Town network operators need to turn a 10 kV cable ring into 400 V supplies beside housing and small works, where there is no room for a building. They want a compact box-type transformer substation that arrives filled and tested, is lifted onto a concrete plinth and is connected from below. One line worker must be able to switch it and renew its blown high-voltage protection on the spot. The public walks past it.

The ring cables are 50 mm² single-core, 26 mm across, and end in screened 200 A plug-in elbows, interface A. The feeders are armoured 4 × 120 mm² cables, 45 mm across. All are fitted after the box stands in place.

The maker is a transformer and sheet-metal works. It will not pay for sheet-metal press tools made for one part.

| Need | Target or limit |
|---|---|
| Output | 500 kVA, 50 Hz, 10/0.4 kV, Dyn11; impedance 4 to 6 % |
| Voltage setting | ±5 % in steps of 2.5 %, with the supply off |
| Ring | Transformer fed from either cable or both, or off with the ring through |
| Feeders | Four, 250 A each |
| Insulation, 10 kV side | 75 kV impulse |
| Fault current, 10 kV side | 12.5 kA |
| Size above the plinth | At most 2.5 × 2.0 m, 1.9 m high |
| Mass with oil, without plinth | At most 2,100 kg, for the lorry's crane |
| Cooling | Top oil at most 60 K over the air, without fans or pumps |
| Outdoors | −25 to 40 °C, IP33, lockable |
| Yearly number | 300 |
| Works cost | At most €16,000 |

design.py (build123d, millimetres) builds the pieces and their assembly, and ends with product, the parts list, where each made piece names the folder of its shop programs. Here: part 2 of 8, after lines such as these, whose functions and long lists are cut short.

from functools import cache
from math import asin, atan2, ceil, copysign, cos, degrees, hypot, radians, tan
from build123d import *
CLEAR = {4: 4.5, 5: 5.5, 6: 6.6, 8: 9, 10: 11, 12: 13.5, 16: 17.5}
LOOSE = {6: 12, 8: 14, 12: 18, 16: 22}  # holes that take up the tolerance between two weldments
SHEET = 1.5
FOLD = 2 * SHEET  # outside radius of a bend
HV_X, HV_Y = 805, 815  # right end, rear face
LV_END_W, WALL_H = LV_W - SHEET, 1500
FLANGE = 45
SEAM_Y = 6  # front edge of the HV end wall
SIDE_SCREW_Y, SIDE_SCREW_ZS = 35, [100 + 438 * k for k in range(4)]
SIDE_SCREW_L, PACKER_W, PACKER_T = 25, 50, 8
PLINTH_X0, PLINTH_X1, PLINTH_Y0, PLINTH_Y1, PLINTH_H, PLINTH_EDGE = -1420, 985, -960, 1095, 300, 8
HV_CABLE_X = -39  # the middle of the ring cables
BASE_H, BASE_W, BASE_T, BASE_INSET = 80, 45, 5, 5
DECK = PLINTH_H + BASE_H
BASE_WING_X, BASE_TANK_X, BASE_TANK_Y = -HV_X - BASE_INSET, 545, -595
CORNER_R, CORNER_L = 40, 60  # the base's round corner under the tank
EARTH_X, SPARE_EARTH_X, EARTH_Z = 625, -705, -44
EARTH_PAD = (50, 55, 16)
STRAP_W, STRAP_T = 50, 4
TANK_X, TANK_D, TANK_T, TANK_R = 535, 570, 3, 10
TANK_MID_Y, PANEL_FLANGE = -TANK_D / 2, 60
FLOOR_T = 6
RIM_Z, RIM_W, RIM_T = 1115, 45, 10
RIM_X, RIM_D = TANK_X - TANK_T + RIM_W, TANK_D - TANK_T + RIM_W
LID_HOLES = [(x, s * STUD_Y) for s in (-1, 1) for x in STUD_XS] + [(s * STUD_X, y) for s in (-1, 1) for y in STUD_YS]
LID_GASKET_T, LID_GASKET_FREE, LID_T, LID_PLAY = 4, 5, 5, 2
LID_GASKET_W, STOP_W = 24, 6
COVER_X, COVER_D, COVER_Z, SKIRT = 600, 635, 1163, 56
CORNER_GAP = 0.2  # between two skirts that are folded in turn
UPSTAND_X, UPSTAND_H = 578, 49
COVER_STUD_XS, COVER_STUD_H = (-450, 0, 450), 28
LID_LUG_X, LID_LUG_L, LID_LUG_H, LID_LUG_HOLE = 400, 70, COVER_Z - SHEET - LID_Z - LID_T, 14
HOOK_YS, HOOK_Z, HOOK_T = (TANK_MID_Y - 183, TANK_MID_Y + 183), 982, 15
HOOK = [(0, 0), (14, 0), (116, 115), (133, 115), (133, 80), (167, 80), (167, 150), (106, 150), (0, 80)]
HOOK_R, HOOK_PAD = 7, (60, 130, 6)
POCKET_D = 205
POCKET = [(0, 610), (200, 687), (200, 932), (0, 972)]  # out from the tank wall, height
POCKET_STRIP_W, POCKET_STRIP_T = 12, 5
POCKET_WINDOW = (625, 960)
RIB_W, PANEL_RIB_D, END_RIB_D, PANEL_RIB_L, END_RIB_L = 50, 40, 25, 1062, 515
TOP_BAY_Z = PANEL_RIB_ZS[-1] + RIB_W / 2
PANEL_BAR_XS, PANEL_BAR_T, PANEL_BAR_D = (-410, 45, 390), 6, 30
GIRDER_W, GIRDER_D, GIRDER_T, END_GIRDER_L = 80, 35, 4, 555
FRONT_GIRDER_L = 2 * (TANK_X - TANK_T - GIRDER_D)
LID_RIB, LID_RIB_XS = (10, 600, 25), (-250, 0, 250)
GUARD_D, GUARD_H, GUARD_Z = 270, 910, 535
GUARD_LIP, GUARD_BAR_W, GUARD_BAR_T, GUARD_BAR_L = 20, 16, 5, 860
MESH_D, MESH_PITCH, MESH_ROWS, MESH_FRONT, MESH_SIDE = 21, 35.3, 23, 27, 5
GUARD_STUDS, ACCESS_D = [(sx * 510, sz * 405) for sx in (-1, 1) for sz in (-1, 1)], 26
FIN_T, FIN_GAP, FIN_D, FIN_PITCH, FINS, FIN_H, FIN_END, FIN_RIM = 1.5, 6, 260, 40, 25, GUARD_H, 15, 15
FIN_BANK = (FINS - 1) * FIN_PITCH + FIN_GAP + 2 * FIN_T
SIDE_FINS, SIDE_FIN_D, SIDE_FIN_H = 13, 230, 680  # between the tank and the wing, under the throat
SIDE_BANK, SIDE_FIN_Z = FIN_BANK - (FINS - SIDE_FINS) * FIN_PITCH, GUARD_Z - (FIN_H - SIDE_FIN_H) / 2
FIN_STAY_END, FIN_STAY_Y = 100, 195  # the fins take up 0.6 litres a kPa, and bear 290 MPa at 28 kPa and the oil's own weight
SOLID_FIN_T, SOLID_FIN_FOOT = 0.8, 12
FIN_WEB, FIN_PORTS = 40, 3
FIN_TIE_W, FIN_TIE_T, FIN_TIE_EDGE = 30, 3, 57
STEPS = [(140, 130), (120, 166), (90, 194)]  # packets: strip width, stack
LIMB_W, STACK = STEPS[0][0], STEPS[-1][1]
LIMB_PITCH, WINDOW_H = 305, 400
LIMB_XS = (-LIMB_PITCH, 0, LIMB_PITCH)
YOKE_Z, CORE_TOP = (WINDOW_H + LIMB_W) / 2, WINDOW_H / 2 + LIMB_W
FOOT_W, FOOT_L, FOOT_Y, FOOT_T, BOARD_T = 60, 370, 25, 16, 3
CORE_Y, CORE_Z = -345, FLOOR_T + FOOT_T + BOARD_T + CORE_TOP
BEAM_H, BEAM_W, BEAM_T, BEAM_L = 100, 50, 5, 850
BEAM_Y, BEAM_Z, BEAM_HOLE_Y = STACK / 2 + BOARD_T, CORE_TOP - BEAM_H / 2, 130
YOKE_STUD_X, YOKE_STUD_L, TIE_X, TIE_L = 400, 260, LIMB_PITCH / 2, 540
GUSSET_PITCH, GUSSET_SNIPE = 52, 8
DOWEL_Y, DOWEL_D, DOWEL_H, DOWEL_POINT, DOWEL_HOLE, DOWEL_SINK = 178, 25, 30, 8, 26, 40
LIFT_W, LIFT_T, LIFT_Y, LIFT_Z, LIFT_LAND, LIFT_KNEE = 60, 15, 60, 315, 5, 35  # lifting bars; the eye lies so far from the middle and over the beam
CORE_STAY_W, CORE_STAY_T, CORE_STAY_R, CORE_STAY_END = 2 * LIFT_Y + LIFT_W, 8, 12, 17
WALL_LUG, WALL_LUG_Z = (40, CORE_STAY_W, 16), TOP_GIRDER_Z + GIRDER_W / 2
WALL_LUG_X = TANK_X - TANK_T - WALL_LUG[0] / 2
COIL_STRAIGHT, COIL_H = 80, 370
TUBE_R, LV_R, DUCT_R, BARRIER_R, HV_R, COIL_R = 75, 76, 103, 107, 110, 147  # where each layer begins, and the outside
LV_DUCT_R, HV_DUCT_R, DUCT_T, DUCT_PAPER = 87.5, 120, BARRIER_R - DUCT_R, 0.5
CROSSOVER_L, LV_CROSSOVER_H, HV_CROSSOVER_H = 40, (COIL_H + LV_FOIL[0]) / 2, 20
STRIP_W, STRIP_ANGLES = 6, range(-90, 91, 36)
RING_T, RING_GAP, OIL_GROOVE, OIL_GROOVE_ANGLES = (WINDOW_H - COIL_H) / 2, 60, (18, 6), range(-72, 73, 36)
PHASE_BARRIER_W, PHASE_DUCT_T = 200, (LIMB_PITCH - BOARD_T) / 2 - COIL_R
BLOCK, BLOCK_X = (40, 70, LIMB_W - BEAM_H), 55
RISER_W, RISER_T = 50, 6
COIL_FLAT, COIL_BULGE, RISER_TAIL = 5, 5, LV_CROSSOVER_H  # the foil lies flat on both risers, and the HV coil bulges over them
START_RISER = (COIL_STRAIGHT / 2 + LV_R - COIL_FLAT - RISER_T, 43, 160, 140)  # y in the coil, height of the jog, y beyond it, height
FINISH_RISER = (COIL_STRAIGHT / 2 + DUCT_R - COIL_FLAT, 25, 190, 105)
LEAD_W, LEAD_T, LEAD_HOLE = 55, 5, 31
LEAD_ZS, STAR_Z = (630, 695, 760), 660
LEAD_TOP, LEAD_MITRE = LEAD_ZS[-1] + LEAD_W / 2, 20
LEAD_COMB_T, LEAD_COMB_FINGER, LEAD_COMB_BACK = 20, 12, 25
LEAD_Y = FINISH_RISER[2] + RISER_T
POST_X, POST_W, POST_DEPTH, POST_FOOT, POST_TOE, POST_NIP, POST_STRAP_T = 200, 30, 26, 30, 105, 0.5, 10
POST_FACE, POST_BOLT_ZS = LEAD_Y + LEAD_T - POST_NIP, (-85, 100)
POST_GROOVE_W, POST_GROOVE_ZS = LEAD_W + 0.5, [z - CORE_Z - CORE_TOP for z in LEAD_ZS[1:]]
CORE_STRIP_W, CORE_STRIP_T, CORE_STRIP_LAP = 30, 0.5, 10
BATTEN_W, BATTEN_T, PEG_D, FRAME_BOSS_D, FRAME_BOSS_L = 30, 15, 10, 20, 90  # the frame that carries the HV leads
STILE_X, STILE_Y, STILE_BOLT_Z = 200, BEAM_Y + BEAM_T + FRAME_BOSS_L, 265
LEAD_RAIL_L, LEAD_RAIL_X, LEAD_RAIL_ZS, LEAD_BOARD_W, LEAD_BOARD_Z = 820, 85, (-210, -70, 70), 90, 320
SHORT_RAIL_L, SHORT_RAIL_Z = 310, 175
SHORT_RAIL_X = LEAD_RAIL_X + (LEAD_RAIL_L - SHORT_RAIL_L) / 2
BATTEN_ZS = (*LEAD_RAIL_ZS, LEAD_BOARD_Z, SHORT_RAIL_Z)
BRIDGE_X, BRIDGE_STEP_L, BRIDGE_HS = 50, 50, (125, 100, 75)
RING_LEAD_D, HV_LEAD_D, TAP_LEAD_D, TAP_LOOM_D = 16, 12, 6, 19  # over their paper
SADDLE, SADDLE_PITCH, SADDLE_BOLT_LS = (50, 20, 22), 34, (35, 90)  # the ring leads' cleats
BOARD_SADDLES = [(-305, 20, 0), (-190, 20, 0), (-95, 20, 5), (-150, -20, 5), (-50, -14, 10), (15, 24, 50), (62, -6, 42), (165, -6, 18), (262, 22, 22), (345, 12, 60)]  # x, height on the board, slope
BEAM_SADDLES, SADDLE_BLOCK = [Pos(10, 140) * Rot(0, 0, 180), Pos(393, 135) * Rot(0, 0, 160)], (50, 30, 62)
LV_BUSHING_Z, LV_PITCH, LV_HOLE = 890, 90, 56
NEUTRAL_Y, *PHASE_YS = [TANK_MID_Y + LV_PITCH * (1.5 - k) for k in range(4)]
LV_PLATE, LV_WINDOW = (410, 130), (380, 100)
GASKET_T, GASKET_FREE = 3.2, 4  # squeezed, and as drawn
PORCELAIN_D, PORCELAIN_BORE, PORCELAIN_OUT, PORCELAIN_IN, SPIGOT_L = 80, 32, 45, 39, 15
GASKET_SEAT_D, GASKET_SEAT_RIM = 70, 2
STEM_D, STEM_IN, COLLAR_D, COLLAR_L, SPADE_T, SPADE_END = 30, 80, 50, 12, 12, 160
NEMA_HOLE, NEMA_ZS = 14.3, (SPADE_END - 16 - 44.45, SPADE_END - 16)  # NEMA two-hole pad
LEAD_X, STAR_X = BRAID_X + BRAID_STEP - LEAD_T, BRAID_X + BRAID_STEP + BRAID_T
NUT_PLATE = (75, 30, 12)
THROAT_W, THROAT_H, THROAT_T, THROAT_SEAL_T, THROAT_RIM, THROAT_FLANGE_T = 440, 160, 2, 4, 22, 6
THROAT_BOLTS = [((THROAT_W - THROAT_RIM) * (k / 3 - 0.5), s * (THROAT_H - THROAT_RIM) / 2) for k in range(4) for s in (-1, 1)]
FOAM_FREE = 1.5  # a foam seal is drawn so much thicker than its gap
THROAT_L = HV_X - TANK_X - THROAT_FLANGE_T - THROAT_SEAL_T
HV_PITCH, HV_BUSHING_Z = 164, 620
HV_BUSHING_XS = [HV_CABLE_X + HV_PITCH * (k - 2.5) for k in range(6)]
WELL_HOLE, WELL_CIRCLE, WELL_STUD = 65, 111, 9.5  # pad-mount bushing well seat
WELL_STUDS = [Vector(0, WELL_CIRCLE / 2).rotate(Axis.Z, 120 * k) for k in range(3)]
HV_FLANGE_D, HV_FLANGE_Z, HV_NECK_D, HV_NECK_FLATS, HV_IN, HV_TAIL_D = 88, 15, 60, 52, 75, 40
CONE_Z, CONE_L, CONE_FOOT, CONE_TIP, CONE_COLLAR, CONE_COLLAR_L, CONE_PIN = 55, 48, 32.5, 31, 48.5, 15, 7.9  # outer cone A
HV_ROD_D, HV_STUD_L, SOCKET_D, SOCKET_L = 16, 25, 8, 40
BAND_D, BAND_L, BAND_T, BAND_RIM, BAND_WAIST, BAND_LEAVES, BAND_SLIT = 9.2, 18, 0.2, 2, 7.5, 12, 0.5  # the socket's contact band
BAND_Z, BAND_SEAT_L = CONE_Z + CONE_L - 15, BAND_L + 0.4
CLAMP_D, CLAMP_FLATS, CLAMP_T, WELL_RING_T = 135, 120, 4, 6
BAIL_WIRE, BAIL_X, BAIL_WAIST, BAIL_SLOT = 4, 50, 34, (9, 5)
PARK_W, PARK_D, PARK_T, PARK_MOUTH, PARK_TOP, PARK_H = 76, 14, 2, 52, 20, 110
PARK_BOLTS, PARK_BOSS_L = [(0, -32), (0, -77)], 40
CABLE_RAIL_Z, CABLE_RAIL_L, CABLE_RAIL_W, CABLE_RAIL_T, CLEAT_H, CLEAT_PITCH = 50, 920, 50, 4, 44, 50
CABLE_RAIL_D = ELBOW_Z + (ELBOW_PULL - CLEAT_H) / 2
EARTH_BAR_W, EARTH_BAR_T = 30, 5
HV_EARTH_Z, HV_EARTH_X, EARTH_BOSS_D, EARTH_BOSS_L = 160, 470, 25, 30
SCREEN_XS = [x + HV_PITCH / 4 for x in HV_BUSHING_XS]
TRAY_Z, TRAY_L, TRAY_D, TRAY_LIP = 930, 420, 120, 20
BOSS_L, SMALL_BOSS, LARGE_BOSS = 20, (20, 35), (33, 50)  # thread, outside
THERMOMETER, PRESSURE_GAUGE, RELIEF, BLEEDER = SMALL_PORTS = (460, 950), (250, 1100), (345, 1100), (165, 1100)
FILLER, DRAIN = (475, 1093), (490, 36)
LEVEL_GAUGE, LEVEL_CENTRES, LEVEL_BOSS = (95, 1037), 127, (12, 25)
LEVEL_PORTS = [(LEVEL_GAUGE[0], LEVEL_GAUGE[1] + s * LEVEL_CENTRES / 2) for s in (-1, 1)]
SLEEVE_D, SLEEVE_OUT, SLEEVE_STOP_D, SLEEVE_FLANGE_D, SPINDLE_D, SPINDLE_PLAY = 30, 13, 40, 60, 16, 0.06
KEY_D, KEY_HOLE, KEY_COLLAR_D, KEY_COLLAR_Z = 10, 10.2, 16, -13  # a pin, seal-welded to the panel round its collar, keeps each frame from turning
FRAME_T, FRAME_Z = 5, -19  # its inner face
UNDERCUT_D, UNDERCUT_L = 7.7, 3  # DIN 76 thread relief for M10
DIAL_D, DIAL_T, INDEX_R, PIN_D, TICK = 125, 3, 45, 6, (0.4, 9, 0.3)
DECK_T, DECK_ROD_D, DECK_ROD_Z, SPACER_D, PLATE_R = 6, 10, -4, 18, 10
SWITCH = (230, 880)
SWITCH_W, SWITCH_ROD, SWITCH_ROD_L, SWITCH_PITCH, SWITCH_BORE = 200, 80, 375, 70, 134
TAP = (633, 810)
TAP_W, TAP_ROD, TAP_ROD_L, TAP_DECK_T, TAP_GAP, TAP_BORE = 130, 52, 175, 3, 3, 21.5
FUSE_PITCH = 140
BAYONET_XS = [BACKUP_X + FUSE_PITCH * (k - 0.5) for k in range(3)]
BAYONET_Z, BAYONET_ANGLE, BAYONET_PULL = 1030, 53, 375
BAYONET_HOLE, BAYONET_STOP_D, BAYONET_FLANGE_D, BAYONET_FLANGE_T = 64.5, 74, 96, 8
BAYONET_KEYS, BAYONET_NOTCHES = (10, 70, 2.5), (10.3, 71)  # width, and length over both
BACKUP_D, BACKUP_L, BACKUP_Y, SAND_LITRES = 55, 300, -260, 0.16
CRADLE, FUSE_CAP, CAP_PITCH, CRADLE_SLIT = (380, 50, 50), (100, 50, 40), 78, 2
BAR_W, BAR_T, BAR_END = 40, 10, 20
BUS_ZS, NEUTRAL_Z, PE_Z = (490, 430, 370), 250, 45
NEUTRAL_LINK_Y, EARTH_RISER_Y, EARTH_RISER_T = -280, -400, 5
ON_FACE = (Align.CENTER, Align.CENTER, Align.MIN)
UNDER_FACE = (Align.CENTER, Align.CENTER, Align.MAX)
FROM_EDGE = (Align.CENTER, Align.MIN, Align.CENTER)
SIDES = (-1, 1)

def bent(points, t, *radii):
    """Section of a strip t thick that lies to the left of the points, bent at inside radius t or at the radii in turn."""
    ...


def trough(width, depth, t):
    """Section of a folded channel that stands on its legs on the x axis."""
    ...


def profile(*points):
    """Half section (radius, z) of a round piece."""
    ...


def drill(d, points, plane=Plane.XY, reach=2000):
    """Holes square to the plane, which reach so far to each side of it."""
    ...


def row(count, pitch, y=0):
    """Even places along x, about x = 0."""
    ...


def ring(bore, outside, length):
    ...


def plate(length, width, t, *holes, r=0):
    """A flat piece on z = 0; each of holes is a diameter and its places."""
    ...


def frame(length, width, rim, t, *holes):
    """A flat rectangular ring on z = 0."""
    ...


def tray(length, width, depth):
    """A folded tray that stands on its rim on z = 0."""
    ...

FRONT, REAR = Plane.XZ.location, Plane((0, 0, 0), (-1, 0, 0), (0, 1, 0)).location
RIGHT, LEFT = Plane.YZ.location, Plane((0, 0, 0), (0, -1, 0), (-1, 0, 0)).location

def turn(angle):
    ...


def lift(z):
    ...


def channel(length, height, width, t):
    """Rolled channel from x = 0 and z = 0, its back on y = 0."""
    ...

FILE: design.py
def make_earth_riser():
    """Welded across both flanges of the wing rail; it joins the LV earth bar to the base."""
    with BuildPart() as part:
        with Locations((0, BAR_END)):
            Box(BAR_W, BAR_END + PE_Z + BASE_H, EARTH_RISER_T, align=(Align.CENTER, Align.MAX, Align.MIN))
        Hole(CLEAR[10] / 2)
    return part.part


@cache
def make_earth_pad():
    return plate(*EARTH_PAD, (12, [(0, 0)]))  # M12


def make_earth_strap():
    """From its pad across the plinth and down to the ground."""
    pad_y, edge_y, top = -EARTH_PAD[2] - STRAP_T, PLINTH_Y0 - STRAP_T, PLINTH_H + STRAP_T
    with BuildPart() as part:
        path = [(edge_y, 0), (edge_y, top), (pad_y, top), (pad_y, DECK + EARTH_Z + STRAP_W / 2)]
        extrude(Plane.YZ * bent(path[::-1], STRAP_T, 1.5 * STRAP_T), STRAP_W / 2, both=True)
        drill(CLEAR[12], [(0, DECK + EARTH_Z)], Plane.XZ)
    return part.part


# Tank


def make_tank_floor():
    with BuildPart() as part:
        Box(2 * BASE_TANK_X, -BASE_TANK_Y, FLOOR_T, align=(Align.CENTER, Align.MAX, Align.MIN))
        fillet(part.edges().filter_by(Axis.Z).group_by(Axis.Y)[0], CORNER_R)
    return part.part


def make_tank_panel():
    """The tank's rear wall, which runs on as the wall of the HV cabinet and carries all HV fittings."""
    right = HV_X - SHEET - PACKER_T
    with BuildPart() as part:
        extrude(bent([(-HV_X, PANEL_FLANGE), (-HV_X, 0), (right, 0), (right, PANEL_FLANGE)], TANK_T), WALL_H)
        drill(LOOSE[8] - 2, [(SIDE_SCREW_Y, z) for z in SIDE_SCREW_ZS], Plane.YZ)
        drill(WELL_HOLE, [(x, HV_BUSHING_Z) for x in HV_BUSHING_XS], Plane.XZ)
        drill(BAYONET_HOLE, [(x, BAYONET_Z) for x in BAYONET_XS], Plane.XZ)
        with Locations(*[Pos(x, 0, BAYONET_Z) * FRONT for x in BAYONET_XS]):
            Box(*BAYONET_NOTCHES, 4 * TANK_T, mode=Mode.SUBTRACT)
        drill(SLEEVE_D + 0.5, [SWITCH, TAP], Plane.XZ)
        drill(SMALL_BOSS[0] + 2, SMALL_PORTS, Plane.XZ)
        drill(LARGE_BOSS[0] + 2, [FILLER, DRAIN], Plane.XZ)
        drill(LEVEL_BOSS[0] + 2, LEVEL_PORTS, Plane.XZ)
        drill(KEY_HOLE, [(x, z - below) for (x, z), below in ((SWITCH, SWITCH_ROD), (TAP, TAP_ROD))], Plane.XZ)
        drill(CLEAR[6], [(x, COVER_Z + COVER_STUD_H) for x in COVER_STUD_XS], Plane.XZ)
    return part.part


def make_side_packer():
    """Fills the room that the cabinets need to come down past the throat, before they are pushed up to it."""
    return plate(PACKER_W, WALL_H, PACKER_T, (LOOSE[8], [(SIDE_SCREW_Y - SEAM_Y - PACKER_W / 2, z - WALL_H / 2) for z in SIDE_SCREW_ZS]))


def fin_ports(wall, bank, height):
    """Openings into the fins; the webs between them tie the tank's corners together."""
    pitch = (height - 2 * FIN_RIM + FIN_WEB) / FIN_PORTS
    with Locations(wall), GridLocations(0, pitch, 1, FIN_PORTS):
        Box(bank + FIN_END, pitch - FIN_WEB, 4 * TANK_T, mode=Mode.SUBTRACT)


def make_tank_shell():
    with BuildPart() as part:
        path = [(-TANK_X, 0), (-TANK_X, -TANK_D), (TANK_X, -TANK_D), (TANK_X, 0)]
        extrude(Plane.XY.offset(FLOOR_T) * bent(path, TANK_T, TANK_R), RIM_Z - FLOOR_T)
        fin_ports(Pos(0, -TANK_D, GUARD_Z) * FRONT, FIN_BANK, FIN_H)
        fin_ports(Pos(-TANK_X, TANK_MID_Y, SIDE_FIN_Z) * LEFT, SIDE_BANK, SIDE_FIN_H)
        with Locations((-TANK_X, TANK_MID_Y, LV_BUSHING_Z)):
            Box(4 * TANK_T, *LV_WINDOW, mode=Mode.SUBTRACT)
        (low, high), far, tab = POCKET_WINDOW, TANK_T - POCKET_D, -PANEL_RIB_D  # the tab bears the end of the top rib
        with BuildSketch(Plane.YZ.offset(TANK_X)):
            Polygon((far, low), (tab, low), (tab, TOP_BAY_Z), (0, TOP_BAY_Z), (0, high), (far, high), align=None)
        extrude(amount=-TANK_T, mode=Mode.SUBTRACT)
    return part.part


def make_pocket_wrap():
    """Floor, side and top of the tap changer's pocket; its square-cut ends touch the tank wall."""
    path = [Vector(p) for p in POCKET]
    for end, inner in ((0, 1), (3, 2)):
        way = (path[inner] - path[end]).normalized()
        path[end] += way * TANK_T * abs(way.Y / way.X)
    with BuildPart() as part:
        extrude(Plane.XZ * bent(path, TANK_T), POCKET_D)
    return part.part


def make_pocket_cheek():
    with BuildPart() as part:
        with BuildSketch() as outline:
            Polygon(*POCKET, align=None)
            fillet(outline.vertices().group_by(Axis.X)[-1], 2 * TANK_T)
        extrude(amount=TANK_T)
    return part.part


def pocket_strip(low, high):
    """Covers the seam along an upright edge of the pocket."""
    with BuildPart() as part:
        with Locations((0, low)):
            Box(POCKET_STRIP_W, high - low, POCKET_STRIP_T, align=Align.MIN)
    return part.part


def make_long_pocket_strip():
    return pocket_strip(POCKET[0][1], POCKET[3][1])


def make_short_pocket_strip():
    return pocket_strip(POCKET[1][1], POCKET[2][1])


def rib(length, width, depth, t):
    with BuildPart() as part:
        extrude(Plane.YZ * trough(width, depth, t), length / 2, both=True)
    return part.part


@cache
def make_panel_rib():
    return rib(PANEL_RIB_L, RIB_W, PANEL_RIB_D, TANK_T)


@cache
def make_end_rib():
    return rib(END_RIB_L, RIB_W, END_RIB_D, TANK_T)


@cache
def make_panel_bar():
    """On edge, from the top rib to the rim."""
    return plate(PANEL_BAR_T, PANEL_BAR_D, RIM_Z - TOP_BAY_Z)


@cache
def make_front_girder():
    """Above and below the fins, whose ends bear on it."""
    return rib(FRONT_GIRDER_L, GIRDER_W, GIRDER_D, GIRDER_T)


@cache
def make_end_girder():
    """Behind each pair of lifting hooks, and above and below the side fins."""
    return rib(END_GIRDER_L, GIRDER_W, GIRDER_D, GIRDER_T)


@cache
def make_long_rim_bar():
    return plate(2 * RIM_X, RIM_W, RIM_T)


@cache
def make_short_rim_bar():
    return plate(RIM_W, RIM_D - 2 * RIM_W, RIM_T)


def fin_wall(bank, fins, depth, height):
    with BuildPart() as part:
        Box(bank + 2 * FIN_END, FIN_T, height, align=FROM_EDGE)
        with GridLocations(FIN_PITCH, 0, fins, 1):
            Box(FIN_GAP + 2 * FIN_T, depth + FIN_T, height - 2 * FIN_RIM, align=FROM_EDGE)
            Box(FIN_GAP, depth, height - 2 * (FIN_RIM + FIN_T), align=FROM_EDGE, mode=Mode.SUBTRACT)
    return part.part


def fin_stay(height):
    """Spot-welded to both sheets of a fin, toward its tip: the wide bay behind it flexes with the oil's swell. The oil passes round its ends."""
    with BuildPart() as part:
        Box(FIN_GAP, FIN_GAP, height - 2 * FIN_STAY_END)
    return part.part


@cache
def make_fin_stay():
    return fin_stay(FIN_H)


@cache
def make_side_fin_stay():
    return fin_stay(SIDE_FIN_H)


def make_fin_wall():
    return fin_wall(FIN_BANK, FINS, FIN_D, FIN_H)


def make_side_fin_wall():
    return fin_wall(SIDE_BANK, SIDE_FINS, SIDE_FIN_D, SIDE_FIN_H)


@cache
def make_solid_fin():
    """Halves the channel between two hollow fins, and passes what they radiate to it on to the air: 55 W at full load.
    It is welded at both ends of its foot, and to the ties."""
    path = [(SOLID_FIN_FOOT, 0), (-SOLID_FIN_T / 2, 0), (-SOLID_FIN_T / 2, -FIN_D)]
    with BuildPart() as part:
        extrude(bent(path, SOLID_FIN_T), FIN_H / 2 - FIN_RIM, both=True)
    return part.part


@cache
def make_fin_tie():
    return plate(FIN_BANK + FIN_GAP, FIN_TIE_W, FIN_TIE_T)


@cache
def make_side_fin_tie():
    return plate(SIDE_BANK + FIN_GAP, FIN_TIE_W, FIN_TIE_T)


@cache
def make_guard_bar():
    return plate(GUARD_BAR_W, GUARD_BAR_L, GUARD_BAR_T)


@cache
def make_hook_pad():
    return plate(*HOOK_PAD, r=HOOK_R)


@cache
def make_lifting_hook():
    with BuildPart() as part:
        with BuildSketch() as outline:
            Polygon(*HOOK, align=None)
            fillet(outline.vertices().filter_by(lambda v: v.X > 0), HOOK_R)
        extrude(amount=HOOK_T / 2, both=True)
    return part.part


def make_bushing_plate():
    """Stainless, so that no magnetic ring closes round a phase."""
    return plate(*LV_PLATE, TANK_T, (LV_HOLE, [(TANK_MID_Y - y, 0) for y in (NEUTRAL_Y, *PHASE_YS)]), r=PLATE_R)


@cache
def make_throat_half():
    x, y = THROAT_W / 2, THROAT_H / 2
    with BuildPart() as part:
        extrude(bent([(x, THROAT_T - y), (x, y), (-x, y)], THROAT_T), THROAT_L)
    return part.part


def make_throat_flange():
    """The wing wall is bolted to it from inside the LV cabinet."""
    return frame(THROAT_W, THROAT_H, THROAT_RIM, THROAT_FLANGE_T, (6, THROAT_BOLTS))  # M6


def make_throat_seal():
    return frame(THROAT_W, THROAT_H, THROAT_RIM, FOAM_FREE * THROAT_SEAL_T, (LOOSE[6], THROAT_BOLTS))


def clamp_outline():
    with BuildSketch() as outline:
        Circle(CLAMP_D / 2)
        Rectangle(CLAMP_FLATS, CLAMP_D, mode=Mode.INTERSECT)
    return outline.sketch


@cache
def make_bushing_ring():
    """Keeps the panel flat round an HV bushing, and carries the clamp's studs."""
    with BuildPart() as part:
        extrude(clamp_outline(), WELL_RING_T)
        Hole((HV_FLANGE_D + 1) / 2)
    return part.part


@cache
def make_level_boss():
    return ring(*LEVEL_BOSS, BOSS_L)  # M12


@cache
def make_small_boss():
    return ring(*SMALL_BOSS, BOSS_L)  # M20 x 1.5


@cache
def make_large_boss():
    return ring(*LARGE_BOSS, BOSS_L)  # M33 x 2


@cache
def make_earth_boss():
    return ring(8, EARTH_BOSS_D, EARTH_BOSS_L)  # M8


@cache
def make_locating_pin():
    with BuildPart() as part:
        Cylinder(DOWEL_D / 2, DOWEL_H, align=ON_FACE)
        chamfer(part.edges().sort_by(Axis.Z)[-1], DOWEL_POINT)
    return part.part


@cache
def make_wall_lug():
    return plate(*WALL_LUG, (12, [(0, s * LIFT_Y) for s in SIDES]))  # M12


@cache
def make_stand_boss():
    return ring(8, EARTH_BOSS_D, PARK_BOSS_L)  # M8


@cache
def make_parking_stand():
    """Stands before the bushing clamps. The foot of a cone A stand-off, up to 68 x 8, slides down behind its lips onto the upper bolt."""
    x, lip = PARK_W / 2, PARK_MOUTH / 2
    with BuildPart() as part:
        path = [(-lip, PARK_D), (-x, PARK_D), (-x, 0), (x, 0), (x, PARK_D), (lip, PARK_D)]
        extrude(Plane.XZ.offset(-PARK_TOP) * bent(path, PARK_T), PARK_H)
        drill(CLEAR[8], PARK_BOLTS)
    return part.part


def make_drip_tray():
    return tray(TRAY_L, TRAY_D, TRAY_LIP)


def make_cable_rail():
    """Low down, so that each cable can sway as its elbow is pulled and parked."""
    with BuildPart() as part:
        extrude(Plane.XZ * trough(CABLE_RAIL_L, CABLE_RAIL_D, CABLE_RAIL_T), CABLE_RAIL_W / 2, both=True)
        drill(8, [(x - HV_CABLE_X + s * CLEAT_PITCH / 2, 0) for x in HV_BUSHING_XS for s in SIDES])  # M8
    return part.part


def make_hv_earth_bar():
    screens = [(-x, 0) for x in SCREEN_XS]  # one for each cable's screen
    return plate(2 * HV_EARTH_X + EARTH_BAR_W, EARTH_BAR_W, EARTH_BAR_T, (CLEAR[8], row(2, 2 * HV_EARTH_X) + screens))


def make_lid_gasket():
    edge = RIM_W - LID_GASKET_W
    return frame(2 * (RIM_X - edge), RIM_D - 2 * edge, LID_GASKET_W, LID_GASKET_FREE)


@cache
def make_long_gasket_stop():
    return plate(2 * (RIM_X - LID_PLAY - PLATE_R), STOP_W, LID_GASKET_T)


@cache
def make_short_gasket_stop():
    return plate(STOP_W, RIM_D - 2 * RIM_W - 2 * PLATE_R, LID_GASKET_T)


def make_tank_lid():
    return plate(2 * (RIM_X - LID_PLAY), RIM_D - 2 * LID_PLAY, LID_T, (CLEAR[10] + 1, LID_HOLES), r=PLATE_R)


@cache
def make_lid_rib():
    return plate(*LID_RIB)


@cache
def make_lid_lug():
    """Lifts the lid; the cover rests on it."""
    with BuildPart() as part:
        with BuildSketch(Plane.XZ) as outline:
            Rectangle(LID_LUG_L, LID_LUG_H, align=(Align.CENTER, Align.MIN))
            fillet(outline.vertices().group_by(Axis.Y)[-1], PLATE_R)
        extrude(amount=FLOOR_T / 2, both=True)
        drill(LID_LUG_HOLE, [(0, LID_LUG_H / 2)], Plane.XZ)
    return part.part


def make_lid_cover():
    """Hides the lid's nuts; its upstand is bolted from inside the HV cabinet."""
    with BuildPart() as part:
        lengthwise = [(-SHEET, UPSTAND_H), (-SHEET, 0), (-COVER_D, 0), (-COVER_D, -SKIRT)]
        extrude(Plane.YZ * bent(lengthwise, SHEET), COVER_X - FOLD, both=True)
        with GridLocations(2 * COVER_X, 0, 2, 1):
            Box(2 * (COVER_X - UPSTAND_X), 2 * FOLD, 2 * UPSTAND_H, mode=Mode.SUBTRACT)
        extrude(Plane.XZ.offset(FOLD) * Pos(0, -SKIRT) * trough(2 * COVER_X, SKIRT, SHEET), COVER_D - 2 * FOLD)
        with Locations((0, SHEET / 2 - COVER_D, -SKIRT)):  # the skirts run on to close the corners
            Box(2 * COVER_X, SHEET, SKIRT - FOLD - SHEET, align=ON_FACE)
        with Locations(*[(s * (COVER_X - SHEET / 2), SHEET + CORNER_GAP + FOLD - COVER_D, -SKIRT) for s in SIDES]):
            Box(SHEET, 2 * FOLD, SKIRT - FOLD - SHEET, align=ON_FACE)
        drill(6, [(x, COVER_STUD_H) for x in COVER_STUD_XS], Plane.XZ)
    return part.part


def make_fin_guard():
    """Open above and below for the draught; a socket reaches its nuts through the corner holes."""
    x, y, z = TANK_X, -GUARD_BAR_T, GUARD_H / 2
    with BuildPart() as part:
        plan = [(FLANGE - x, y), (-x, y), (-x, -GUARD_D), (x, -GUARD_D), (x, y), (x - FLANGE, y)]
        extrude(bent(plan, SHEET), z - FOLD, both=True)
        lips = [(GUARD_LIP - GUARD_D, z), (-GUARD_D, z), (-GUARD_D, -z), (GUARD_LIP - GUARD_D, -z)]
        extrude(Plane.YZ * bent(lips, SHEET), x - FOLD, both=True)
        drill(CLEAR[8], GUARD_STUDS, Plane.XZ.offset(GUARD_BAR_T), FOLD)
        drill(ACCESS_D, GUARD_STUDS, Plane.XZ.offset(GUARD_D), FOLD)
        with Locations(Pos(0, -GUARD_D / 2) * RIGHT), GridLocations(MESH_PITCH, MESH_PITCH, MESH_SIDE, MESH_ROWS):
            Cylinder(MESH_D / 2, 2 * (x + FOLD), mode=Mode.SUBTRACT)
        with Locations(Pos(0, -GUARD_D) * FRONT), GridLocations(MESH_PITCH, MESH_PITCH, MESH_FRONT, MESH_ROWS):
            Cylinder(MESH_D / 2, 2 * FOLD, mode=Mode.SUBTRACT)
    return part.part


# Core and coils


def packets(outline):
    """A stepped stack of strips that lie along x and are sheared to the outline (x, z)."""
    with BuildPart() as part:
        with BuildSketch(Plane.YZ):
            for width, stack in STEPS:
                Rectangle(stack, width)
        extrude(amount=BEAM_L / 2, both=True)
        with BuildSketch(Plane.XZ):
            Polygon(*outline, align=None)
        extrude(amount=STACK, both=True, mode=Mode.INTERSECT)
    return part.part


@cache
def make_yoke():
    w, x = LIMB_W / 2, LIMB_PITCH
    return packets([(-x - w, -w), (x + w, -w), (x - w, w), (w, w), (0, 0), (-w, w), (w - x, w)])


@cache
def make_outer_limb():
    w, x = LIMB_W / 2, YOKE_Z
    return packets([(-x - w, -w), (x + w, -w), (x - w, w), (w - x, w)])


def make_middle_limb():
    w, x = LIMB_W / 2, YOKE_Z
    return packets([(-x, 0), (w - x, -w), (x - w, -w), (x, 0), (x - w, w), (w - x, w)])


def coil_outline(radius, end):
    """An oval whose LV end is drawn out by end or, if that is negative, flattened."""
    bulge = max(end, 0)
    with BuildSketch() as outline:
        with Locations((0, -bulge / 2)):
            SlotCenterToCenter(COIL_STRAIGHT + bulge, 2 * radius, rotation=90)
        if end < 0:
            split(bisect_by=Plane.XZ.offset(COIL_STRAIGHT / 2 + radius + end), keep=Keep.BOTTOM)
    return outline.sketch


def oval(inside, outside, inner_end, outer_end):
    with BuildSketch() as section:
        add(coil_outline(outside, outer_end))
        add(coil_outline(inside, inner_end), mode=Mode.SUBTRACT)
    return section.sketch


def round_oval(radius, angles, bulge=0):
    """Places on both round ends of a coil, y pointing outward."""
    return [turn(end) * Pos(0, COIL_STRAIGHT / 2 + out) * turn(a) * Pos(0, radius) for end, out in ((0, 0), (180, bulge)) for a in angles]


def layer(inside, outside, end):
    with BuildPart() as part:
        extrude(oval(inside, outside, end, end), COIL_H / 2, both=True)
    return part.part


def crossover(duct_r, height, mode):
    """Where the conductor steps over a duct to its next section, on one straight side."""
    with Locations((duct_r + DUCT_T / 2, 0, COIL_H / 2)):
        Box(DUCT_T, CROSSOVER_L, height, align=UNDER_FACE, mode=mode)


def winding(inside, duct_r, outside, end, crossover_h):
    """Two sections with an oil duct between them."""
    with BuildPart() as part:
        add([layer(inside, duct_r, end), layer(duct_r + DUCT_T, outside, end)])
        crossover(duct_r, crossover_h, Mode.ADD)
    return part.part


def duct_mat(duct_r, inner_end, outer_end, crossover_h=0):
    """Pressboard strips on a paper back, wound in to keep a duct open."""
    outside = duct_r + DUCT_T
    with BuildPart() as part:
        with BuildSketch():
            add(oval(outside - DUCT_PAPER, outside + DUCT_T, outer_end, outer_end))
            with Locations(*round_oval(duct_r, STRIP_ANGLES, max(outer_end, 0))):
                Rectangle(STRIP_W, 4 * DUCT_T)
            add(oval(duct_r, outside, inner_end, outer_end), mode=Mode.INTERSECT)
        extrude(amount=COIL_H / 2, both=True)
        if crossover_h:
            crossover(duct_r, crossover_h, Mode.SUBTRACT)
    return part.part


@cache
def make_core_tube():
    """The start riser lies on its flat."""
    return layer(TUBE_R, LV_R, -COIL_FLAT - RISER_T)


@cache
def make_lv_coil():
    """Seen from above, it runs clockwise from the finish riser (the phase) to the start riser (the star point)."""
    return winding(LV_R, LV_DUCT_R, DUCT_R, -COIL_FLAT, LV_CROSSOVER_H)


@cache
def make_lv_duct_mat():
    return duct_mat(LV_DUCT_R, -COIL_FLAT, -COIL_FLAT, LV_CROSSOVER_H)


@cache
def make_main_duct_mat():
    """The finish riser lies between two of its strips."""
    return duct_mat(DUCT_R, -COIL_FLAT, COIL_BULGE)


@cache
def make_barrier():
    return layer(BARRIER_R, HV_R, COIL_BULGE)


@cache
def make_hv_coil():
    """Seen from above, it runs clockwise from its head (the line) to its foot."""
    return winding(HV_R, HV_DUCT_R, COIL_R, COIL_BULGE, HV_CROSSOVER_H)


@cache
def make_hv_duct_mat():
    return duct_mat(HV_DUCT_R, COIL_BULGE, COIL_BULGE, HV_CROSSOVER_H)


@cache
def make_phase_barrier():
    return plate(PHASE_BARRIER_W, WINDOW_H, BOARD_T)


@cache
def make_duct_strip():
    return plate(STRIP_W, COIL_H, PHASE_DUCT_T)


RING_MID_R = (TUBE_R + COIL_R) / 2
OIL_GROOVES = round_oval(RING_MID_R, OIL_GROOVE_ANGLES, COIL_BULGE / 2) + [turn(90 * s) * Pos(0, RING_MID_R) for s in SIDES]


@cache
def make_end_ring():
    """Presses both windings; the risers pass through its gap and the ducts' oil through its grooves."""
    width, depth = OIL_GROOVE
    with BuildPart() as part:
        extrude(oval(TUBE_R, COIL_R, 0, COIL_BULGE), RING_T)
        Box(RING_GAP, 2 * COIL_R, RING_T, align=(Align.CENTER, Align.MAX, Align.MIN), mode=Mode.SUBTRACT)
        with Locations(lift(RING_T)), Locations(*OIL_GROOVES):
            Box(width, COIL_R - TUBE_R + width, depth, align=UNDER_FACE, mode=Mode.SUBTRACT)
    return part.part


@cache
def make_coil_block():
    return plate(*BLOCK)


@cache
def make_yoke_pad():
    return plate(2 * LIMB_PITCH + LIMB_W, BEAM_H, BOARD_T)


@cache
def make_clamp_beam():
    y = BEAM_HOLE_Y - BEAM_Y
    with BuildPart() as part:
        add(Pos(-BEAM_L / 2, 0, -BEAM_H / 2) * channel(BEAM_L, BEAM_H, BEAM_W, BEAM_T))
        drill(CLEAR[16], [(s * YOKE_STUD_X, 0) for s in SIDES], Plane.XZ)
        drill(CLEAR[12], [(s * x, y) for s in SIDES for x in (BRIDGE_X, TIE_X, POST_X, LIMB_PITCH)])
        drill(6, [Pos(0, -BEAM_Y) * saddle * Pos(p) for saddle in BEAM_SADDLES for p in row(2, SADDLE_PITCH)], Plane.XY.offset(BEAM_H / 2), BEAM_T)  # M6
    return part.part


@cache
def make_beam_gusset():
    """One on each side of a tie rod, so that its pull reaches the web without bending the flange."""
    with BuildPart() as part:
        with BuildSketch() as outline:
            Rectangle(BEAM_W - BEAM_T, BEAM_H - 2 * BEAM_T, align=(Align.MIN, Align.CENTER))
            chamfer(outline.vertices().group_by(Axis.X)[0], GUSSET_SNIPE)
        extrude(amount=BEAM_T / 2, both=True)
    return part.part


@cache
def make_lifting_bar():
    """Welded across the end of an upper beam, and cranked to let the tap changer by. Its eye takes a shackle, and then the stay's bolt."""
    inner, outer, toe, foot = LIFT_Y - LIFT_W / 2, LIFT_Y + LIFT_W / 2, BEAM_Y + BEAM_W + LIFT_LAND, -BEAM_H - LIFT_LAND
    with BuildPart() as part:
        with BuildSketch():
            Polygon((toe, foot), (toe, LIFT_LAND), (outer, LIFT_KNEE), (outer, LIFT_Z), (inner, LIFT_Z), (inner, -LIFT_KNEE), (outer, foot), align=None)
            with Locations((LIFT_Y, LIFT_Z)):
                Circle(LIFT_W / 2)
        extrude(amount=LIFT_T / 2, both=True)
        drill(CLEAR[16], [(LIFT_Y, LIFT_Z)])
    return part.part


FOOT_HOLES = [(0, s * BEAM_HOLE_Y) for s in SIDES]


@cache
def make_core_foot():
    """Its countersink leads it onto a locating pin, in sight on the HV side, and clears the pin's weld."""
    with BuildPart() as part:
        with Locations((0, FOOT_Y)):
            Box(FOOT_W, FOOT_L, FOOT_T, align=ON_FACE)
        drill(12, FOOT_HOLES)  # M12
        with Locations(Pos(0, DOWEL_Y) * Rot(180, 0, 0)):
            CounterSinkHole(DOWEL_HOLE / 2, DOWEL_SINK / 2, counter_sink_angle=90)
    return part.part

@cache
def make_foot_pad():
    return plate(FOOT_W, 2 * (BEAM_Y + BEAM_W), BOARD_T, (CLEAR[12], FOOT_HOLES))


@cache
def make_core_stay():
    """Ties both lifting bars of one end to the tank and holds the core down; its wide holes take up the weldments' tolerance."""
    reach, rise = WALL_LUG_X - BEAM_L / 2 - LIFT_T, WALL_LUG_Z + WALL_LUG[2] - CORE_Z - CORE_TOP - LIFT_Z
    with BuildPart() as part:
        path = [(CORE_STAY_T, -LIFT_W / 2), (CORE_STAY_T, rise), (reach + CORE_STAY_END, rise)]
        extrude(Plane.XZ * bent(path, CORE_STAY_T, CORE_STAY_R), CORE_STAY_W / 2, both=True)
        drill(LOOSE[16], row(2, 2 * LIFT_Y), Plane.YZ)
        drill(LOOSE[12], [(reach, s * LIFT_Y) for s in SIDES])
    return part.part


def make_core_earth_strip():
    """The core's only earth: one end is soldered to the upper yoke, and the other bolted to the beam."""
    tip, end = STEPS[0][1] / 2 - CORE_STRIP_LAP, BEAM_HOLE_Y + CORE_STRIP_W / 2
    with BuildPart() as part:
        with Locations((0, (tip + end) / 2)):
            Box(CORE_STRIP_W, end - tip, CORE_STRIP_T, align=ON_FACE)
        drill(CLEAR[12], [(0, BEAM_HOLE_Y)])
    return part.part


def riser(y0, jog, y1, height):
    """Welded across the whole width of an end of the foil, wound in with it, and stepped out round the clamp beam."""
    with BuildPart() as part:
        extrude(Plane.YZ * bent([(-y0, -RISER_TAIL), (-y0, jog), (-y1, jog), (-y1, height)], RISER_T), RISER_W / 2, both=True)
    return part.part


@cache
def make_start_riser():
    return riser(*START_RISER)


@cache
def make_finish_riser():
    return riser(*FINISH_RISER)


def lead(coil_x, riser_y, z, lap_z, x, bushing_y):
    """On edge from a riser along the tank, round the corner and up to the braid under its bushing."""
    y, w = CORE_Y - riser_y - RISER_T - LEAD_T, LEAD_W / 2
    with BuildPart() as part:
        extrude(Plane.XY.offset(z) * bent([(x, bushing_y + w), (x, y), (coil_x + w, y)], LEAD_T), w, both=True)
        with Locations((coil_x - w, y, lap_z - w)):
            Box(LEAD_W, LEAD_T, z - lap_z + LEAD_W, align=Align.MIN)
        with Locations((x, bushing_y - w, z - w)):
            Box(LEAD_T, LEAD_W, LEAD_TOP - z + w, align=Align.MIN)
        chamfer(part.edges().filter_by(Axis.X).group_by(Axis.Y)[-1].sort_by(Axis.Z)[0], LEAD_MITRE)
    return part.part


def phase_lead(k):
    return lead(LIMB_XS[k], FINISH_RISER[2], LEAD_ZS[k], LEAD_ZS[0], LEAD_X, PHASE_YS[k])


def make_lead_a():
    return phase_lead(0)


def make_lead_b():
    return phase_lead(1)


def make_lead_c():
    return phase_lead(2)


def make_star_lead():
    return lead(LIMB_PITCH, START_RISER[2], STAR_Z, STAR_Z, STAR_X, NEUTRAL_Y)


def make_lead_comb():
    """Straddles the star lead and the two lower phase leads where they run side by side."""
    foot, top = LEAD_ZS[0] - LEAD_W / 2, LEAD_ZS[1] + LEAD_W / 2 + LEAD_COMB_BACK
    with BuildPart() as part:
        with BuildSketch():
            with Locations((LEAD_X - LEAD_COMB_FINGER, foot)):
                Rectangle(STAR_X - LEAD_X + LEAD_T + 2 * LEAD_COMB_FINGER, top - foot, align=Align.MIN)
            for x, z in ((LEAD_X, LEAD_ZS[1]), (STAR_X, STAR_Z)):
                SlotCenterPoint((x + LEAD_T / 2, foot), (x + LEAD_T / 2, z + LEAD_W / 2), LEAD_T, mode=Mode.SUBTRACT)
        extrude(amount=LEAD_COMB_T / 2, both=True)
    return part.part


def post_outline():
    back, low, high = POST_FACE - POST_DEPTH, POST_BOLT_ZS[0] - POST_W / 2, POST_BOLT_ZS[1] + POST_W / 2
    with BuildSketch(Plane.YZ) as outline:
        Polygon((POST_TOE, 0), (back, 0), (back, low), (POST_FACE, low), (POST_FACE, high), (back, high), (back, POST_FOOT), (POST_TOE, POST_FOOT), align=None)
        fillet(outline.vertices().sort_by_distance((back, POST_FOOT / 2, 0))[:2], PLATE_R)
    return outline.sketch


@cache
def make_lead_post():
    """Its grooves hold the long LV leads apart against the force of a fault."""
    with BuildPart() as part:
        extrude(post_outline(), POST_W / 2, both=True)
        with Locations(*[(0, LEAD_Y, z) for z in POST_GROOVE_ZS]):
            Box(POST_W, LEAD_T, POST_GROOVE_W, align=FROM_EDGE, mode=Mode.SUBTRACT)
        drill(CLEAR[8], [(0, z) for z in POST_BOLT_ZS], Plane.XZ)
        drill(CLEAR[12], [(0, BEAM_HOLE_Y)])
    return part.part


@cache
def make_post_strap():
    return link(POST_BOLT_ZS[1] - POST_BOLT_ZS[0], POST_W, POST_STRAP_T, POST_W / 2, 8)


@cache
def make_frame_boss():
    with BuildPart() as part:
        Cylinder(FRAME_BOSS_D / 2, FRAME_BOSS_L, align=ON_FACE)
        drill(8, [(0, 0)], Plane.XY.offset(FRAME_BOSS_L), FRAME_BOSS_D)  # M8
    return part.part


@cache
def make_lead_stile():
    foot, top = -STILE_BOLT_Z - BATTEN_W / 2, LEAD_BOARD_Z + BATTEN_W
    with BuildPart() as part:
        with Locations((0, (foot + top) / 2)):
            Box(BATTEN_W, top - foot, BATTEN_T, align=ON_FACE)
        drill(CLEAR[8], [(0, s * STILE_BOLT_Z) for s in SIDES])
        drill(PEG_D, [(0, z) for z in BATTEN_ZS])
    return part.part


def lead_batten(width):
    return plate(LEAD_RAIL_L, width, BATTEN_T, (PEG_D, [(LEAD_RAIL_X + s * STILE_X, 0) for s in SIDES]))


@cache
def make_lead_rail():
    return lead_batten(BATTEN_W)


def make_lead_board():
    bolts = [Pos(LEAD_RAIL_X - x, rise) * turn(90 - slope) * Pos(p) for x, rise, slope in BOARD_SADDLES for p in row(2, SADDLE_PITCH)]
    with BuildPart() as part:
        add(lead_batten(LEAD_BOARD_W))
        drill(6, bolts)  # M6
    return part.part


@cache
def make_lead_saddle():
    """Clamps a ring lead against the force of a through-fault."""
    with BuildPart() as part:
        add(plate(*SADDLE, (CLEAR[6], row(2, SADDLE_PITCH))))
        Box(RING_LEAD_D, SADDLE[1], RING_LEAD_D, align=ON_FACE, mode=Mode.SUBTRACT)
    return part.part


@cache
def make_saddle_block():
    """Carries the longest ring lead of each feed over the clamp beam."""
    return plate(*SADDLE_BLOCK, (CLEAR[6], row(2, SADDLE_PITCH)))


def make_short_lead_rail():
    """Steadies the tap leads on their way up to the board."""
    return plate(SHORT_RAIL_L, BATTEN_W, BATTEN_T, (PEG_D, [(SHORT_RAIL_X - STILE_X, 0)]))


def make_lead_bridge():
    """Spans the upper beams, and carries the leads from the switch over the yoke, each on a step of its own."""
    end, tower = BEAM_Y + BEAM_W, 1.5 * BRIDGE_STEP_L
    with BuildPart() as part:
        with BuildSketch(Plane.YZ) as outline:
            Rectangle(2 * end, POST_FOOT, align=FROM_EDGE[:2])
            for place, height in zip(row(3, BRIDGE_STEP_L), BRIDGE_HS):
                with Locations(place):
                    Rectangle(BRIDGE_STEP_L, height, align=FROM_EDGE[:2])
            fillet(outline.vertices().filter_by_position(Axis.X, -tower, tower), PLATE_R)
        extrude(amount=POST_W / 2, both=True)
        drill(CLEAR[12], FOOT_HOLES)
    return part.part


def fuse_seats(size, xs, hole):
    """Half of a split clamp for backup fuses that lie along y at xs."""
    with BuildPart() as part:
        Box(*size, align=ON_FACE)
        Box(*size[:2], CRADLE_SLIT, mode=Mode.SUBTRACT)
        drill(BACKUP_D, [(x, 0) for x in xs], Plane.XZ)
        drill(hole, [(x + s * CAP_PITCH / 2, 0) for x in xs for s in SIDES])
    return part.part


def make_fuse_cradle():
    with BuildPart() as part:
        add(fuse_seats(CRADLE, (-FUSE_PITCH, 0, FUSE_PITCH), 8))  # M8
        drill(CLEAR[12], [(s * (LIMB_PITCH - TIE_X) / 2, 0) for s in SIDES])
    return part.part


@cache
def make_fuse_cap():
    return fuse_seats(FUSE_CAP, [0], CLEAR[8])


# Bushings


@cache
def make_outer_porcelain():
    r, bore, spigot, rim = PORCELAIN_D / 2, PORCELAIN_BORE / 2, LV_HOLE / 2 - 1, GASKET_T - GASKET_SEAT_RIM
    with BuildPart() as part:
        seat = [(spigot, GASKET_T), (GASKET_SEAT_D / 2, GASKET_T), (GASKET_SEAT_D / 2, rim), (r, rim)]
        revolve(profile((bore, -SPIGOT_L), (spigot, -SPIGOT_L), *seat, (r, PORCELAIN_OUT), (bore, PORCELAIN_OUT)), Axis.Z)
        fillet(part.edges().group_by(Axis.Z)[-1].sort_by(SortBy.RADIUS)[-1], 6)
        with Locations((0, 0, PORCELAIN_OUT / 2)):  # lengthens the creepage
            Torus(r, 8, mode=Mode.SUBTRACT)
    return part.part


@cache
def make_inner_porcelain():
    r, bore, floor, recess = PORCELAIN_D / 2, PORCELAIN_BORE / 2, -TANK_T - GASKET_T, -SPIGOT_L - 2
    with BuildPart() as part:
        seat = [(r, floor + GASKET_SEAT_RIM), (GASKET_SEAT_D / 2, floor + GASKET_SEAT_RIM), (GASKET_SEAT_D / 2, floor), (LV_HOLE / 2, floor)]
        revolve(profile((bore, -PORCELAIN_IN), (r, -PORCELAIN_IN), *seat, (LV_HOLE / 2, recess), (bore, recess)), Axis.Z)
        fillet(part.edges().group_by(Axis.Z)[0].sort_by(SortBy.RADIUS)[-1], 6)
    return part.part


@cache
def make_porcelain_gasket():
    return ring(LV_HOLE - 2, GASKET_SEAT_D, GASKET_FREE)


@cache
def make_stem_gasket():
    return ring(STEM_D, COLLAR_D, GASKET_FREE)


@cache
def make_lv_stem():
    """M30 x 2 in the oil, a NEMA two-hole spade in the throat."""
    r, collar, seat = STEM_D / 2, COLLAR_D / 2, PORCELAIN_OUT + GASKET_T
    with BuildPart() as part:
        revolve(profile((0, -STEM_IN), (r, -STEM_IN), (r, seat), (collar, seat), (collar, SPADE_END), (0, SPADE_END)), Axis.Z)
        chamfer(part.edges().sort_by(Axis.Z)[0], 1.5)
        with Locations(*[(0, s * (SPADE_T + COLLAR_D) / 2, seat + COLLAR_L) for s in SIDES]):
            Box(2 * COLLAR_D, COLLAR_D, SPADE_END, align=ON_FACE, mode=Mode.SUBTRACT)
        drill(NEMA_HOLE, [(0, z) for z in NEMA_ZS], Plane.XZ)
    return part.part


@cache
def make_nut_plate():
    """Sweated under a spade, so that its bolts are tightened from the throat's mouth with one spanner."""
    return plate(*NUT_PLATE, (12, row(2, NEMA_ZS[1] - NEMA_ZS[0])))  # M12


@cache
def make_hv_bushing():
    """Epoxy cast round its rod, with outer cone A for a 200 A elbow."""
    tip, neck_end, shank = CONE_Z + CONE_L, CONE_Z - CONE_COLLAR_L, WELL_HOLE / 2 - 1
    with BuildPart() as part:
        inside = [(HV_ROD_D / 2, -HV_IN), (HV_TAIL_D / 2, -HV_IN), (shank, -SPIGOT_L), (shank, GASKET_T)]
        flange = [(HV_FLANGE_D / 2, GASKET_T), (HV_FLANGE_D / 2, HV_FLANGE_Z), (HV_NECK_D / 2, HV_FLANGE_Z), (HV_NECK_D / 2, neck_end)]
        cone = [(CONE_COLLAR / 2, neck_end), (CONE_COLLAR / 2, CONE_Z), (CONE_FOOT / 2, CONE_Z), (CONE_TIP / 2, tip), (HV_ROD_D / 2, tip)]
        revolve(profile(*inside, *flange, *cone), Axis.Z)
        with Locations(*[(s * HV_NECK_FLATS, 0, HV_FLANGE_Z) for s in SIDES]):  # the clamp keys on these flats
            Box(HV_NECK_FLATS, HV_NECK_D, CONE_Z, align=ON_FACE, mode=Mode.SUBTRACT)
    return part.part


@cache
def make_bushing_rod():
    """A socket for the elbow's pin outside, grooved for its contact band; an M10 stud in the oil."""
    r, tip, end = HV_ROD_D / 2, CONE_Z + CONE_L, -HV_IN - HV_STUD_L
    with BuildPart() as part:
        revolve(profile((0, end), (5, end), (5, -HV_IN), (r, -HV_IN), (r, tip), (0, tip)), Axis.Z)
        add(lift(-HV_IN - UNDERCUT_L) * ring(UNDERCUT_D, HV_ROD_D, UNDERCUT_L), mode=Mode.SUBTRACT)
        chamfer(part.edges().sort_by(Axis.Z)[0], 1)
        drill(SOCKET_D, [(0, 0)], Plane.XY.offset(tip), SOCKET_L)
        drill(BAND_D, [(0, 0)], Plane.XY.offset(BAND_Z), BAND_SEAT_L / 2)
    return part.part


@cache
def make_bushing_gasket():
    return ring(WELL_HOLE - 2, HV_FLANGE_D, GASKET_FREE)


@cache
def make_bushing_clamp():
    with BuildPart() as part:
        extrude(clamp_outline(), CLAMP_T)
        with BuildSketch():
            Circle(HV_NECK_D / 2 + 0.2)
            Rectangle(HV_NECK_FLATS + 0.4, CLAMP_D, mode=Mode.INTERSECT)
            with Locations(*row(2, 2 * BAIL_X)):  # the elbow's bail hooks into these
                Rectangle(*BAIL_SLOT)
        extrude(amount=CLAMP_T, mode=Mode.SUBTRACT)
        drill(CLEAR[10], WELL_STUDS)
    return part.part


# What the load switch and the tap changer share


@cache
def make_switch_sleeve():
    """M30 x 2 through the panel, on which its shoulder bears inside the gasket; the frame is welded on its spigot."""
    r, bore, stop, flange, seat = SLEEVE_D / 2, SPINDLE_D / 2, SLEEVE_STOP_D / 2, SLEEVE_FLANGE_D / 2, -TANK_T - GASKET_T
    with BuildPart() as part:
        back = FRAME_Z + FRAME_T
        inside = [(bore, FRAME_Z), (r, FRAME_Z), (r, back), (flange, back), (flange, seat), (stop, seat), (stop, -TANK_T)]
        revolve(profile(*inside, (r, -TANK_T), (r, SLEEVE_OUT), (bore, SLEEVE_OUT)), Axis.Z)
        chamfer(part.edges().group_by(Axis.Z)[-1].sort_by(SortBy.RADIUS)[-1], 1.5)
        chamfer(part.edges().group_by(Axis.Z)[0].sort_by(SortBy.RADIUS)[0], 1)  # leads the O-rings in
    return part.part


@cache
def make_key_pin():
    """One end stands in the frame; the other passes the panel and keys the tap changer's dial."""
    r, collar = KEY_D / 2, KEY_COLLAR_D / 2
    with BuildPart() as part:
        inner = [(0, FRAME_Z), (r, FRAME_Z), (r, KEY_COLLAR_Z), (collar, KEY_COLLAR_Z)]
        revolve(profile(*inner, (collar, -TANK_T), (r, -TANK_T), (r, DIAL_T), (0, DIAL_T)), Axis.Z)
        chamfer(part.edges().sort_by(Axis.Z)[0], 1)
    return part.part


@cache
def make_sleeve_gasket():
    return ring(SLEEVE_STOP_D, SLEEVE_FLANGE_D, GASKET_FREE)
